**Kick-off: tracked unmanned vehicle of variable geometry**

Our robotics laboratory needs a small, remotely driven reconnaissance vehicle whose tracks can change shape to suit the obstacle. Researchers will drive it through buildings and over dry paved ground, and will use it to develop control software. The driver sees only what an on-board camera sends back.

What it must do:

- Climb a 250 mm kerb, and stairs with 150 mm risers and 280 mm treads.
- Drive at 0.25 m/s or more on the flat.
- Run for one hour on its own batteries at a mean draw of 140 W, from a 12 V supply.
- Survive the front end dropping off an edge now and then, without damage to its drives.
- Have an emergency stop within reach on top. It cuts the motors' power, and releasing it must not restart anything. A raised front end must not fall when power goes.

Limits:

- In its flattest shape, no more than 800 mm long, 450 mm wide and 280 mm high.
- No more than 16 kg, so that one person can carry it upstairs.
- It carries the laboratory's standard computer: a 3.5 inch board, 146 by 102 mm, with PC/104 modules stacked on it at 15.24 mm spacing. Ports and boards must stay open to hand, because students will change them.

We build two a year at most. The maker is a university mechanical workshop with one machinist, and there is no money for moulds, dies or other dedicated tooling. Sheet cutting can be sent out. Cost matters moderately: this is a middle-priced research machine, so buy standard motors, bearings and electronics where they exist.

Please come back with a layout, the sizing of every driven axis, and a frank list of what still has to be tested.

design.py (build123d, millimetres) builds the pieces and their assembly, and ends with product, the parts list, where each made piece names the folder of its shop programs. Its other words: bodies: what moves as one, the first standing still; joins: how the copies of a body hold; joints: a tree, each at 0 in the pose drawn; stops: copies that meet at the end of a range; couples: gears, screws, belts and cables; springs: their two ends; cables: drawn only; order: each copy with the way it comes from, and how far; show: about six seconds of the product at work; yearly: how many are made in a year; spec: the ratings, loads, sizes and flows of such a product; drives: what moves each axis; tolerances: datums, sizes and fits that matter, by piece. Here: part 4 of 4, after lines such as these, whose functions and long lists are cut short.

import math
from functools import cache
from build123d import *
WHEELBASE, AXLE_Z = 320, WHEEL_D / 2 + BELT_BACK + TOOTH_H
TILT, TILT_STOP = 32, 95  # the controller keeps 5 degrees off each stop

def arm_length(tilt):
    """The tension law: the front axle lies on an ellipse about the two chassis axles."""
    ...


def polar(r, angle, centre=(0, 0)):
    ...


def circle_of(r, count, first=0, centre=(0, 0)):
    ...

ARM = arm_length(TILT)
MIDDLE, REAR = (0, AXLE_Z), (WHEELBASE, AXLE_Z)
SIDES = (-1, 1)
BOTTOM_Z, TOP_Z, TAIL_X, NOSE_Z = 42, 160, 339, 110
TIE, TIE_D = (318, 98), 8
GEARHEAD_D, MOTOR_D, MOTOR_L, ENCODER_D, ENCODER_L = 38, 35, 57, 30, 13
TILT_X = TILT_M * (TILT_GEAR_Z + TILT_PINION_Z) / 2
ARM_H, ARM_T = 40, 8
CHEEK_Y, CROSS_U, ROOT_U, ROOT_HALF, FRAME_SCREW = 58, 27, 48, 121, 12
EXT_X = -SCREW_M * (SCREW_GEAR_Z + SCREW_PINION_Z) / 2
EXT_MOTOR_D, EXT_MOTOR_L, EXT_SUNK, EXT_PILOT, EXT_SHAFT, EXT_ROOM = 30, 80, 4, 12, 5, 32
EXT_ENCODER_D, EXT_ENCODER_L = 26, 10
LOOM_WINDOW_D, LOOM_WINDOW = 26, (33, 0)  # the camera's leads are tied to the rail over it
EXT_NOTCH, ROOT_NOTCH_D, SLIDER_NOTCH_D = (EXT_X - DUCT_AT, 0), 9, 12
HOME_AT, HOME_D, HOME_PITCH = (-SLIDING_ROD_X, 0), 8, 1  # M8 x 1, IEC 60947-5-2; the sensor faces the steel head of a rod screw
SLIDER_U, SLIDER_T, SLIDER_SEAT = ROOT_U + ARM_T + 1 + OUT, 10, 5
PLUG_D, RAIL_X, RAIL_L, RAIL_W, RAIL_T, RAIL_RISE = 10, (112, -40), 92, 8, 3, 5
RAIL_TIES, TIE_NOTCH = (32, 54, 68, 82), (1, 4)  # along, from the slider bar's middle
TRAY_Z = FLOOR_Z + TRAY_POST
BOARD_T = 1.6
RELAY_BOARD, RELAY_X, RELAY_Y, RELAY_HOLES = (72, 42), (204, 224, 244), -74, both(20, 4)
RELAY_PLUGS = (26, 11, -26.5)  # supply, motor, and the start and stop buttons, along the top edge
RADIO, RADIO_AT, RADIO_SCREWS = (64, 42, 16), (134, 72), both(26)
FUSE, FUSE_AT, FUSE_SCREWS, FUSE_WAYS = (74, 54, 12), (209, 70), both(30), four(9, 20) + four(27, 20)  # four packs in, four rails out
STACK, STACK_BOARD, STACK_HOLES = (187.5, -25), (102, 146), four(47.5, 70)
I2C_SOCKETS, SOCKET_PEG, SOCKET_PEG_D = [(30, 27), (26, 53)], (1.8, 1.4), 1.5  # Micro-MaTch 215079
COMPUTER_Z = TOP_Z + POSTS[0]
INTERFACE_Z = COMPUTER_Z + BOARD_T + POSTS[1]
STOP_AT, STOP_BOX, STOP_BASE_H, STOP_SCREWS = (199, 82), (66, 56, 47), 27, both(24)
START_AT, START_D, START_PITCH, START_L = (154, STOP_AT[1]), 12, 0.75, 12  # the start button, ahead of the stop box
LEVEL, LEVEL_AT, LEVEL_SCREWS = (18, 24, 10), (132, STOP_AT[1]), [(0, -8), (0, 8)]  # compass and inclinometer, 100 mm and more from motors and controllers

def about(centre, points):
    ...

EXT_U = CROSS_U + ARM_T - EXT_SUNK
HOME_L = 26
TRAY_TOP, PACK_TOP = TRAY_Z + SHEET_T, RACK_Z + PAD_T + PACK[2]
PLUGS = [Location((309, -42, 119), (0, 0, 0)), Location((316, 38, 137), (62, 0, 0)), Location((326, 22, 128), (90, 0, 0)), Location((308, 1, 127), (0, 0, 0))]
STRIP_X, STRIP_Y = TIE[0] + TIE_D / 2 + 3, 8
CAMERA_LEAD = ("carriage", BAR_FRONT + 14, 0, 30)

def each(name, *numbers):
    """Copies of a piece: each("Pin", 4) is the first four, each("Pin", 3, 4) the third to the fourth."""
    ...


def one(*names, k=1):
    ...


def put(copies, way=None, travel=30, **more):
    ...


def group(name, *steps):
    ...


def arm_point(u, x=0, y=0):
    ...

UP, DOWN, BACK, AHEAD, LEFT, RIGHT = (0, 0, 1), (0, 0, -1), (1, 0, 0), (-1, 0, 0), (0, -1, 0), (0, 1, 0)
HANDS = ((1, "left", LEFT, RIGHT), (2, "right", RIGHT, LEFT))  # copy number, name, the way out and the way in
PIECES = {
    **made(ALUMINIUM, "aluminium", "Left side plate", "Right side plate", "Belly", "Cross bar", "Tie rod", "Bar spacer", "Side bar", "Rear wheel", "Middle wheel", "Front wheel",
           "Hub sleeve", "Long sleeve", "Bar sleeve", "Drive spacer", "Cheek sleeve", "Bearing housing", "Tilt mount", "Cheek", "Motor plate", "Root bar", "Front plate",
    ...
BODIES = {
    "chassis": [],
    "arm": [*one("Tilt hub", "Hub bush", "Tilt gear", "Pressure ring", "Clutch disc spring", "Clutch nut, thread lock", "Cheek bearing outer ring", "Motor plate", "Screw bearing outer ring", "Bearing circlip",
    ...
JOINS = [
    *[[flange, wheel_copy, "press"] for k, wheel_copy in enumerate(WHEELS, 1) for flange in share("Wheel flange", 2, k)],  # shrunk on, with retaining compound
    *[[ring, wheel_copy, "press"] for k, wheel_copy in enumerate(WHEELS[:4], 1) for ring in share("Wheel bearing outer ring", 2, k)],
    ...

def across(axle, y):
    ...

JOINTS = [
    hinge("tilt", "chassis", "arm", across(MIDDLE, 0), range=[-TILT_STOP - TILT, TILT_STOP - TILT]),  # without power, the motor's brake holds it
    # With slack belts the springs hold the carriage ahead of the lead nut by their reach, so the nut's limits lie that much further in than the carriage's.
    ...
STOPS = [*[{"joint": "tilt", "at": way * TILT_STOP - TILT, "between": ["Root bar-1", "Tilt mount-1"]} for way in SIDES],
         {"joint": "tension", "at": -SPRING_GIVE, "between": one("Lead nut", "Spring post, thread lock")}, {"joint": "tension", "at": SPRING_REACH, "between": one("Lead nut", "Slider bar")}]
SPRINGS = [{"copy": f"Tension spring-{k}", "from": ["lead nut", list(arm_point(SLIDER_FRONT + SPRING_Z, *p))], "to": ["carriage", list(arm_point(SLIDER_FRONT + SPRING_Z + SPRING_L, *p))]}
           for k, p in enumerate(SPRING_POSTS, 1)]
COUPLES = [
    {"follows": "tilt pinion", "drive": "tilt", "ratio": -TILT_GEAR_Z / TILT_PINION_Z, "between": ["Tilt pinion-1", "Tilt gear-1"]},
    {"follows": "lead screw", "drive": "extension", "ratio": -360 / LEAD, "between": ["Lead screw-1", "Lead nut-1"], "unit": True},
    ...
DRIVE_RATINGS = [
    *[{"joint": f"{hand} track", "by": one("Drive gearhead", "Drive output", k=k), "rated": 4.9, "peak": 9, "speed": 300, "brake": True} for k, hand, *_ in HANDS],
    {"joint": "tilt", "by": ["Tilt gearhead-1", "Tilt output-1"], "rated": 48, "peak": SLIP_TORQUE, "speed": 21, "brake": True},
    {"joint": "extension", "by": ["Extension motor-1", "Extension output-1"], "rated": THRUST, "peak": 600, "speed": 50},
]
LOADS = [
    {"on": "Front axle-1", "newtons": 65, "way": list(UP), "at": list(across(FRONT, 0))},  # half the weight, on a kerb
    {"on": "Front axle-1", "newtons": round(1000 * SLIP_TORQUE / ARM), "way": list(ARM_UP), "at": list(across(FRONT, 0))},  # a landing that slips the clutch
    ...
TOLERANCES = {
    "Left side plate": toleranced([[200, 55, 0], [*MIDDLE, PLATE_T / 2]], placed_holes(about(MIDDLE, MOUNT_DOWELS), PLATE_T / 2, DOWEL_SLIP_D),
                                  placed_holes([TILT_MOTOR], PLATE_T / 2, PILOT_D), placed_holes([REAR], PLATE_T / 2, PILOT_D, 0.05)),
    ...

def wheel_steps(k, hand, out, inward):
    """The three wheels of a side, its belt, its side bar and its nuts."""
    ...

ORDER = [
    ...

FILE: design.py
    put("@right side with spacers", RIGHT, 200), put(each("Frame screw, thread lock", 5, 8), RIGHT), put(each("Pack pad", 4), UP, 110),
    group("deck",
          put("Deck-1"), put(one("Start button", "Attitude sensor"), UP), put(["Start button nut-1", *each("Sensor screw", 2)], DOWN), put(each("Computer post", 4), UP), put(each("Computer post nut", 4), DOWN),
          put(one("Computer board", "Computer heat sink", "Computer serial port", "Computer video port", "Computer port row", "Computer card slot", "Computer front header", "Computer rear header"), UP), put(each("Interface post", 4), UP),
          group("interface", put("Interface board-1"), put(each("Supply post", 2, 4), UP), put(each("Supply post nut", 3), DOWN)), put("@interface", UP),
          put(["Supply post-1", *each("Interface screw", 3)], UP),
          put(one("Supply board", "Supply bus plug", "Supply converter", "Supply input capacitor", "Supply output capacitor", "Supply terminal", "Supply inlet"), UP), put([*each("Supply screw", 3), "Top post-1"], UP),
          put(one("Stop box", "Stop box lid", "Stop button collar", "Emergency stop button"), UP), put(each("Stop box screw", 2), DOWN)),
    put("@deck", UP), put(each("Deck screw", 4), UP), put(each("Stop box tape", 2), UP, 90),
    put("Camera-1", UP, 50), put("Camera screw-1", RIGHT, 15), put("Camera screw-2", LEFT, 15), put(each("Camera tape", 2), in_place="wound"),
    put(one("Video transmitter", "Aerial socket", "Aerial"), LEFT), put("Transmitter cross tape-1", LEFT), put("Transmitter long tape-1", LEFT),
    put(each("Pack plug", 4), BACK, 60), put("Terminal strip-1", BACK),
    *wheel_steps(*HANDS[0]), *wheel_steps(*HANDS[1]), put("Encoder set screw, thread lock-1", UP),
    *[step for k in range(1, 5) for step in (group(f"pack {k}", put(f"Battery pack-{k}"), put(f"Pull tab-{k}", UP, 60)), put(f"@pack {k}", UP, 130))],
]


def posed(tilt):
    """Tilt and extension together, with the belts taut."""
    return {"tilt": tilt - TILT, "extension": round(arm_length(tilt) - ARM, 1)}


SHOW = [{"move": {"left track": 360, "right track": 360}, "seconds": 1.5},
        *[{"move": posed(TILT + 10 * step), "seconds": 0.5, "steady": True} for step in (1, 2, 3, 4, 3, 2, 1, 0, -1, -2, -3, -2, -1, 0)]]


def lead(d, finish, *points):
    """A cable through points of the chassis (x, y, z), or of the arm or carriage (body, u, x, y)."""
    spots = [(p[0], Vector(arm_point(*p[1:]))) if isinstance(p[0], str) else ("chassis", Vector(p)) for p in points]
    ways = [(spots[min(k + 1, len(spots) - 1)][1] - spots[max(k - 1, 0)][1]).normalized() for k in range(len(spots))]
    return {"d": d, "finish": finish, "through": [[body, list(p), list(way)] for (body, p), way in zip(spots, ways)]}


def twin(shift, *points, d=1.8):
    """A red and a black lead side by side."""
    return [lead(d, colour, *[(*p[:-3], *(a + s * b for a, b in zip(p[-3:], shift))) for p in points]) for s, colour in ((-1, RED), (1, BLACK))]


def through(plug, *heights):
    """Points on a plug's axis."""
    return [tuple((plug * Pos(0, 0, z)).position) for z in heights]


def loose_turn(y, way):
    """Once round the middle axle, from over its top to the front; it winds and unwinds with the tilt."""
    return [(x, y + way * k, z) for k, (x, z) in enumerate(circle_of(19, 6, 90, MIDDLE) + [polar(19, 80, MIDDLE)])]


def arm_loom(inward):
    """The camera's leads: from the left rail to the motor plate in a bight of 190, whose ends come 145 apart at most, and once round the axle."""
    bight = [("carriage", 80, 72, 32), ("carriage", 92, 70, 52), ("carriage", 89, 75, 80), ("arm", 60, 75, 98), ("arm", 34, 62, 83), ("arm", 26, 45, 52), ("arm", 31, 35, 24)]
    return [*[(body, u, x - inward, y) for body, u, x, y in bight], *loose_turn(inward - 48, 1)[::-1], (4, inward - 52, 92)]


def cable_tie(centre, along, d):
    """Round a bundle of that diameter, with its head and the stub of its tail."""
    body, plane = centre[:-3], Plane(centre[-3:], z_dir=along)
    loop = [(*body, *plane.from_local_coords(p)) for p in [*circle_of(d / 2 + 0.7, 9), (d / 2 + 0.7, 0), (d / 2 + 2, 3)]]
    return [lead(1.4, WHITE, *loop[:-1]), lead(3.6, WHITE, *loop[-2:])]


def inline(finish, front, rear, ties, *steps):
    """A mated pair of cable plugs, tied to its rail: diameter, end and finish of each step; the end steps are ribbed."""
    def at(part):
        return "carriage", *(a + part * (b - a) for a, b in zip(front, rear))

    spans = list(zip([0, *[end for _, end, _ in steps]], steps))
    ribs = [(d + 1.2, start + (end - start) * k / 5) for start, (d, end, _) in (spans[0], spans[-1]) for k in range(1, 5)]
    return [*[lead(d, colour or finish, at(start), at(end)) for start, (d, end, colour) in spans], *[lead(d, finish, at(part - 0.008), at(part + 0.008)) for d, part in ribs],
            *[c for along in ties for c in cable_tie(("carriage", RAIL_U + along, front[1], PLUG_Y - RAIL_T / 2), (1, 0, 0), PLUG_D + RAIL_T + 1)]]


def fuse_way(k, rise=0):
    """Over a terminal of the fuse block: the ways count from the front, odd ones for the packs, even ones for the rails."""
    return *sorted(about(FUSE_AT, FUSE_WAYS))[k], TRAY_TOP + FUSE[2] + rise


RED, BLACK, WHITE, GREY = "#c8282d plastic", "black plastic", "#e4e0d2 plastic", "#b4b4b0 plastic"
ALONG, ACROSS = (1.1, 0, 0), (0, 1.1, 0)
BOARD_TOP, TERMINAL_Y, TERMINAL_Z = TRAY_TOP + RELAY_BOARD[1], 25, 53
INLET_Y, OUTLET_Y, STOP_Y = (RELAY_Y - x for x in RELAY_PLUGS)
PLUG_X, PIN_Z = [x - 3 for x in RELAY_X], BOARD_TOP - 12
SLEEVED = [(174, -103, 93), (160, -105, 107), (143, -106, 118)]
RAIL_U, PLUG_Y = SLIDER_U + SLIDER_T / 2, ARM_H / 2 + RAIL_RISE + RAIL_T + PLUG_D / 2
VIDEO_PLUG, SUPPLY_PLUG = ([(u, x, PLUG_Y) for u in ends] for x, ends in zip(RAIL_X, ((158, 90), (174, 106))))
RIBBON = [(198, INTERFACE_Z + 7), (200, 208), (210, 222), (226, 228), (251, 220), (275, 196), (282, 174), (270, 154), (248, 141), (232, 118), (229, 85), (228, 62)]
I2C_RIBBON = [(*about(STACK, I2C_SOCKETS)[1], INTERFACE_Z + 6), (220, 28, 200), (232, 27, 205), (249, 26, 202), (268, 25, 189), (277, 25, 171), (266, 26, 155), (250, 29, 151), (215, 31, 153),
              (175, 52, 152), (140, 68, 150), (120, 80, 151), (114, LEVEL_AT[1], 158), (117, LEVEL_AT[1], 164), (LEVEL_AT[0] - LEVEL[0] / 2, LEVEL_AT[1], TOP_Z + LEVEL[2] / 2)]

# Rails. The four packs (12 V, 3.2 Ah, charged together) are paralleled in the fuse block, each through a 15 A fuse: 154 Wh, 1.1 hours at 140 W.
# Three more 15 A ways feed the relay boards: board 1 the extension controller (limited to 14 A), board 2 the left track's (8 A) and the
# tilt's (5.5 A), board 3 the right track's (8 A); tracks and tilt each take 0.4 A more for their motor's brake. The 5 A way feeds the PC/104 supply (isolated 5 V, 5 A to computer,
# radio, interface board, attitude sensor and the controllers' logic; 12 V, fused, to camera and transmitter). Power leads are 1 mm2, silicone.
# Each relay's coil runs through one closed contact of the stop button: the motors lose their supply, the brakes of tilt and tracks fall in, and the
# controllers short the track motors. The relays close again only when the start button on the deck is pressed; its one contact pulls the three
# boards' start lines down, through the same four-core leads.
# Each controller's enable input is strapped to its motor rail: when the rail falls it drops its command, and it takes no new one until it has
# been sent a zero. Its logic runs on through a stop, keeps the encoders' counts, and reports the rail's voltage, which shows a welded contact.
# Each gear motor has a twin lead and an encoder lead to its controller; the encoder lead also carries the brake, and the absolute encoder
# goes to the same controller. One lead carries the extension motor's phases and sensors; the home sensor goes to its controller.
# The controllers hang on the ribbon from the interface board (RS232, and 5 V with a 1 A fuse); a 2.5 mm2 link joins their minus terminals,
# so that no motor current takes the ribbon's ground.
CABLES = [
    # Packs to their plugs, and from there to the fuse block; the last goes by the terminal strip
    *twin(ACROSS, (264, -36, PACK_TOP), (268, -36, 143), (286, -39, 151), (305, -42, 145), *through(PLUGS[0], 18, 12)),
    *twin(ACROSS, *through(PLUGS[0], -12, -18), (312, -38, 92), (308, -52, 96), (304, -80, 116), (296, -100, 138),
          (270, -103, 146), (250, -94, 146), (240, -56, 147), (236, 0, 146), (234, 60, 138), fuse_way(7, 24), fuse_way(7)),
    *twin(ALONG, (287, -20, PACK_TOP), (290, -18, 141), (304, -12, 143), (322, -6, 130), *through(PLUGS[2], 18, 12)),
    *twin(ALONG, *through(PLUGS[2], -12, -18), (330, 50, 118), (338, 40, 100), (344, 5, 84), (338, -28, 90), (322, -52, 107),
          (308, -82, 126), (296, -96, 144), (268, -98, 151), (242, -90, 150), (228, -50, 146), (226, 10, 145), (222, 64, 138), fuse_way(5, 24), fuse_way(5)),
    *twin(ALONG, (264, 20, PACK_TOP), (268, 16, 146), (290, 10, 157), (308, 10, 154), *through(PLUGS[1], 18, 12)),
    *twin(ALONG, *through(PLUGS[1], -12, -18), (319, 66, 122), (318, 90, 126), (304, 98, 139), (274, 94, 143), (246, 100, 140), (212, 100, 120),
          fuse_way(3, 14), fuse_way(3)),
    *twin(ACROSS, (287, 40, PACK_TOP), (289, 34, 143), (298, 14, 151), *through(PLUGS[3], 18, 12)),
    *twin(ACROSS, *through(PLUGS[3], -12, -18), (312, -2, 105), (322, -8, 108), (STRIP_X + 5, STRIP_Y - 8, TIE[1] + 8)),
    *twin(ALONG, (STRIP_X + 5, STRIP_Y + 8, TIE[1] + 8), (330, 36, 106), (326, 80, 110), (310, 106, 130), (280, 104, 141), (246, 108, 134), (196, 104, 114), fuse_way(1, 14), fuse_way(1)),
    # Fuse block to the relay boards, and in a sleeve behind the left window to the computer's supply
    *[c for k, x in enumerate(PLUG_X, 1)
      for c in twin(ALONG, fuse_way(2 * k), fuse_way(2 * k, 22), (x - 6, 30, 136), (x - 6, -30, 140), (x - 2, -84, 138), (x, INLET_Y, BOARD_TOP + 10), (x, INLET_Y, PIN_Z))],
    *twin(ALONG, fuse_way(0), fuse_way(0, 12), (176, 30, 96), (172, 0, 78), (172, -50, 74), (182, -88, 75), (184, -100, 80), *SLEEVED, (130, -84, 130), (118, -48, 146),
          (111, -32, 165), (109, -32, 200), (117, -32, 212), (STACK[0] - 61, -32, 212)),
    lead(8, BLACK, *SLEEVED),
    # Relay boards to the controllers
    *[c for x, s, slot in ((PLUG_X[1], -1, 112), (PLUG_X[0], 1, 120))
      for c in twin(ACROSS, (x, OUTLET_Y, PIN_Z), (x - 1, OUTLET_Y, BOARD_TOP + 8 - 2 * s), (186, OUTLET_Y + 2 * s, BOARD_TOP + 8 - 2 * s), (180, -84 + 3 * s, 84), (164, -80 + 3 * s, TRAY_TOP + 2),
                    (slot + 10, -62, TRAY_TOP + 2), (slot, -30, TRAY_TOP + 4), (slot, -12, TRAY_Z - 4), (121, 6 * s, TERMINAL_Z + 2), (122, TERMINAL_Y * s, TERMINAL_Z))],
    *[c for k, x, y, slot in ((1, 196, -1, 184), (2, 196, 1, 192))
      for c in twin(ALONG, (PLUG_X[k], OUTLET_Y, PIN_Z), (PLUG_X[k], OUTLET_Y, BOARD_TOP + 2), (PLUG_X[k] - 2, OUTLET_Y + 3, BOARD_TOP + 12), (PLUG_X[k] - 22, OUTLET_Y + 26, 128), (slot + 6, -18, 100), (slot, -8 * y, 72),
                    ((slot + x) / 2, 4 * y, TERMINAL_Z + 3), (x, 14 * y, TERMINAL_Z), (x, TERMINAL_Y * y, TERMINAL_Z))],
    *[lead(3, BLACK, (a, s * TERMINAL_Y, 56), ((a + b) / 2 + bow, 8 * (s + t), 60), (b, t * TERMINAL_Y, 56)) for a, s, b, t, bow in ((162, -1, 162, 1, 4), (162, 1, 182, 1, 0), (182, 1, 182, -1, -4))],
    # Start button to the stop box, and both to the relay boards
    lead(2.4, BLACK, (*START_AT, TOP_Z - 20), (158, 83, 131), (178, 85, 133), (195, 86, 146), (STOP_AT[0], STOP_AT[1] + 3.5, TOP_Z)),
    *[lead(3, BLACK, (STOP_AT[0] + 3.2 * (k - 1), STOP_AT[1], TOP_Z), (STOP_AT[0] + 3.2 * (k - 1), STOP_AT[1] - 2, 146), (x, 40, 130), (x, STOP_Y + 16, 132), (x, STOP_Y, BOARD_TOP + 10), (x, STOP_Y, BOARD_TOP - 7))
      for k, x in enumerate(PLUG_X)],
    # Controllers to the track motors and their encoders
    *[c for s in SIDES for c in (
        *twin(ALONG, (222, s * TERMINAL_Y, TERMINAL_Z), (224, s * 17, TERMINAL_Z + 3), (234, s * 17, 72), (240, s * 14, 115), (256, s * 8, 137), (296, s * 6, 139), (306, s * 14, 122), (307, s * 20, 100), (312, s * 22, 80)),
        lead(2.4, GREY, (214, s * TERMINAL_Y, TERMINAL_Z), (216, s * 14, TERMINAL_Z + 3), (222, s * 22, 72), (238, s * 22, 118), (256, s * 13, 141), (297, s * 12, 138), (305, s * 22, 120),
             (304, s * 14, 96), (310, s * 12, 79)))],
    # Controller to the tilt motor, its encoder and its brake
    *twin(ALONG, (110, -TERMINAL_Y, TERMINAL_Z), (108, -12, TERMINAL_Z + 3), (94, 14, 63), (74, 24, 67), (TILT_X + MOTOR_D / 2, 28, AXLE_Z)),
    lead(4, BLACK, (130, -TERMINAL_Y, TERMINAL_Z), (126, -12, TERMINAL_Z - 3), (102, 14, 56), (90, 32, 60), (74, 50, 63), (TILT_X + ENCODER_D / 2, 54, AXLE_Z)),
    # Controller to the tilt's absolute encoder, once round the axle
    lead(3, GREY, (146, -TERMINAL_Y, TERMINAL_Z), (143, -12, TERMINAL_Z + 3), (128, 8, 66), (116, 16, 88), (84, 62, 104), (40, 100, 94), *loose_turn(108, -1.5),
         ("arm", 19, -86, 16), ("arm", 16, -68, 27), ("arm", 14, -54, 24), ("arm", 12, -52, 16)),
    # Controller to the extension motor, its encoder and the home sensor, with slack for the tilt
    lead(4.5, BLACK, (140, TERMINAL_Y, TERMINAL_Z), (136, 14, TERMINAL_Z + 3), (120, 18, 66), (122, 20, 86), (142, 26, 106), (128, 32, 128), (90, 34, 133), (50, 38, 140), ("arm", 22, -44, 48), ("arm", 38, -47, 26),
         ("arm", 40, -48, 8), *[("arm", u, *EXT_NOTCH) for u in (ROOT_U, 64, 80, 96)], ("arm", EXT_U + EXT_MOTOR_L - 4, EXT_X - EXT_ENCODER_D / 2, 0)),
    lead(3, BLACK, (150, TERMINAL_Y, TERMINAL_Z), (146, 12, TERMINAL_Z + 3), (124, 24, 64), (114, 26, 84), (86, 62, 100), (40, 90, 94), *loose_turn(92, -1.5), ("arm", 20, -78, 4), ("arm", ROOT_U + ARM_T - HOME_L, *HOME_AT)),
    # Computer to the data radio, and the interface board to the attitude sensor
    lead(3, BLACK, (141, 30, COMPUTER_Z + BOARD_T), (135, 32, 179), (122, 38, 176), (114, 48, 158), (98, 66, 115), (92, 72, 88), (RADIO_AT[0] - RADIO[0] / 2, RADIO_AT[1], TRAY_TOP + 8)),
    *[lead(1.27, RED if k == -2 else GREY, *[(x, y + 1.27 * (k + 0.5), z) for x, y, z in I2C_RIBBON]) for k in range(-2, 2)],
    # Computer to the interface board, and its ribbon down to the controllers
    lead(2.4, GREY, (141, 10, COMPUTER_Z + BOARD_T), (136, 10, 179), (129, 10, 187), (133, 10, 200), (141, 10, 199), (143, 10, INTERFACE_Z + 7)),
    *[lead(1.27, RED if k == 4 else GREY, *[(x, 15 * min(1, (z - 40) / 100) + 1.27 * k, z) for x, z in RIBBON]) for k in range(-5, 5)],
    *[lead(2, GREY, (228, 3, 62), (224, 3 * s, 52), (208, 5 * s, 48), (x + 12, 6 * s, 48), (x, 16 * s, 50), (x, TERMINAL_Y * s, 51)) for x in (158, 186) for s in SIDES],
    # Camera, supply from the PC/104 supply
    lead(2.6, WHITE, CAMERA_LEAD, ("carriage", 222, -2, 40), ("carriage", 203, 0, 30), ("carriage", 186, 43, 30), ("carriage", 179, 93, 31), ("carriage", 170, 110, 33), ("carriage", *VIDEO_PLUG[0])),
    *inline("#d9b92a plastic", *VIDEO_PLUG, RAIL_TIES[::2], (6.5, 0.19, None), (PLUG_D, 0.49, None), (8, 0.57, "chrome"), (PLUG_D, 0.84, None), (7, 1, None)),
    lead(2.6, WHITE, ("carriage", *VIDEO_PLUG[1]), ("carriage", 80, 110, 32), ("carriage", RAIL_U, 101, 30), ("carriage", RAIL_U, 85, 32), *arm_loom(0), (36, -64, 104), (54, -88, 126), (72, -136, 134),
         (82, -144, 126), (100, -144, 101), (121, -143, 95), (129, -143, 104), (126, -143, 110)),
    lead(2.6, WHITE, CAMERA_LEAD, ("carriage", 224, -14, 43), ("carriage", 208, -34, 39), ("carriage", 190, -39, 33), ("carriage", *SUPPLY_PLUG[0])),
    *inline(BLACK, *SUPPLY_PLUG, RAIL_TIES[1::2], (6.5, 0.17, None), (PLUG_D, 0.43, None), (8, 0.46, "chrome"), (PLUG_D, 0.83, None), (6, 1, None)),
    *twin(ACROSS, ("carriage", *SUPPLY_PLUG[1]), ("carriage", 98, -36, 32), ("carriage", 88, -18, 28), ("carriage", 79, 2, 25), ("carriage", RAIL_U, 24, 23), ("carriage", RAIL_U, 54, 24), *arm_loom(4),
          (50, -36, 104), (96, -14, 140), (112, 0, 172), (126, 3, 194), (158, 3, 200), (174, -1, 211), (180, -26, 212), d=1.4),
    *twin(ALONG, (130, -143, 112), (136, -140, 106), (140, -104, 104), (126, -70, 130), (112, -40, 163), (122, -4, 194), (160, -1, 198), (182, -1, 211), (187, -26, 212), d=1.4),
    # The right track motor's flat encoder lead lies round its encoder
    *[lead(1.27, GREY, *[(x, 8 + 1.27 * k, z) for x, z in (polar(ENCODER_D / 2 + 0.8, a, REAR) for a in range(130, -71, -40))]) for k in range(6)],
    # Cable ties on the harness, the ribbon, the track motors, and at both ends of the camera leads' bight
    *[c for centre, along, d in (((304, -80, 116), (-6, -24, 21), 5), ((322, -52, 107), (-15, -27, 18), 5), ((344, 5, 84), (0, 1, 0), 5), ((304, 98, 139), (-22, -1, 8), 5),
                                 ((RIBBON[5][0], 14.4, RIBBON[5][1]), (2, 0, -3), 13), (across(REAR, -42), RIGHT, MOTOR_D), (across(REAR, 50), RIGHT, MOTOR_D),
                                 (("carriage", RAIL_U, 101, 28), (0, 1, 0), 12), (("arm", CROSS_U + ARM_T / 2, LOOM_WINDOW[0], 19), (0, 1, 0), 15))
      for c in cable_tie(centre, along, d)],
]

product = {
    "name": "Variable geometry tracked unmanned vehicle",
    "yearly": 2,
    "pieces": PIECES,
    "bodies": BODIES,
    "joins": JOINS,
    "joints": JOINTS,
    "stops": STOPS,
    "springs": SPRINGS,
    "couples": COUPLES,
    "drives": DRIVE_RATINGS,
    "tolerances": TOLERANCES,
    "cables": CABLES,
    "order": ORDER,
    "show": SHOW,
    "spec": {"grams": 12000, "volts": 12, "watts": 140, "run_hours": 1, "loads": LOADS},
}
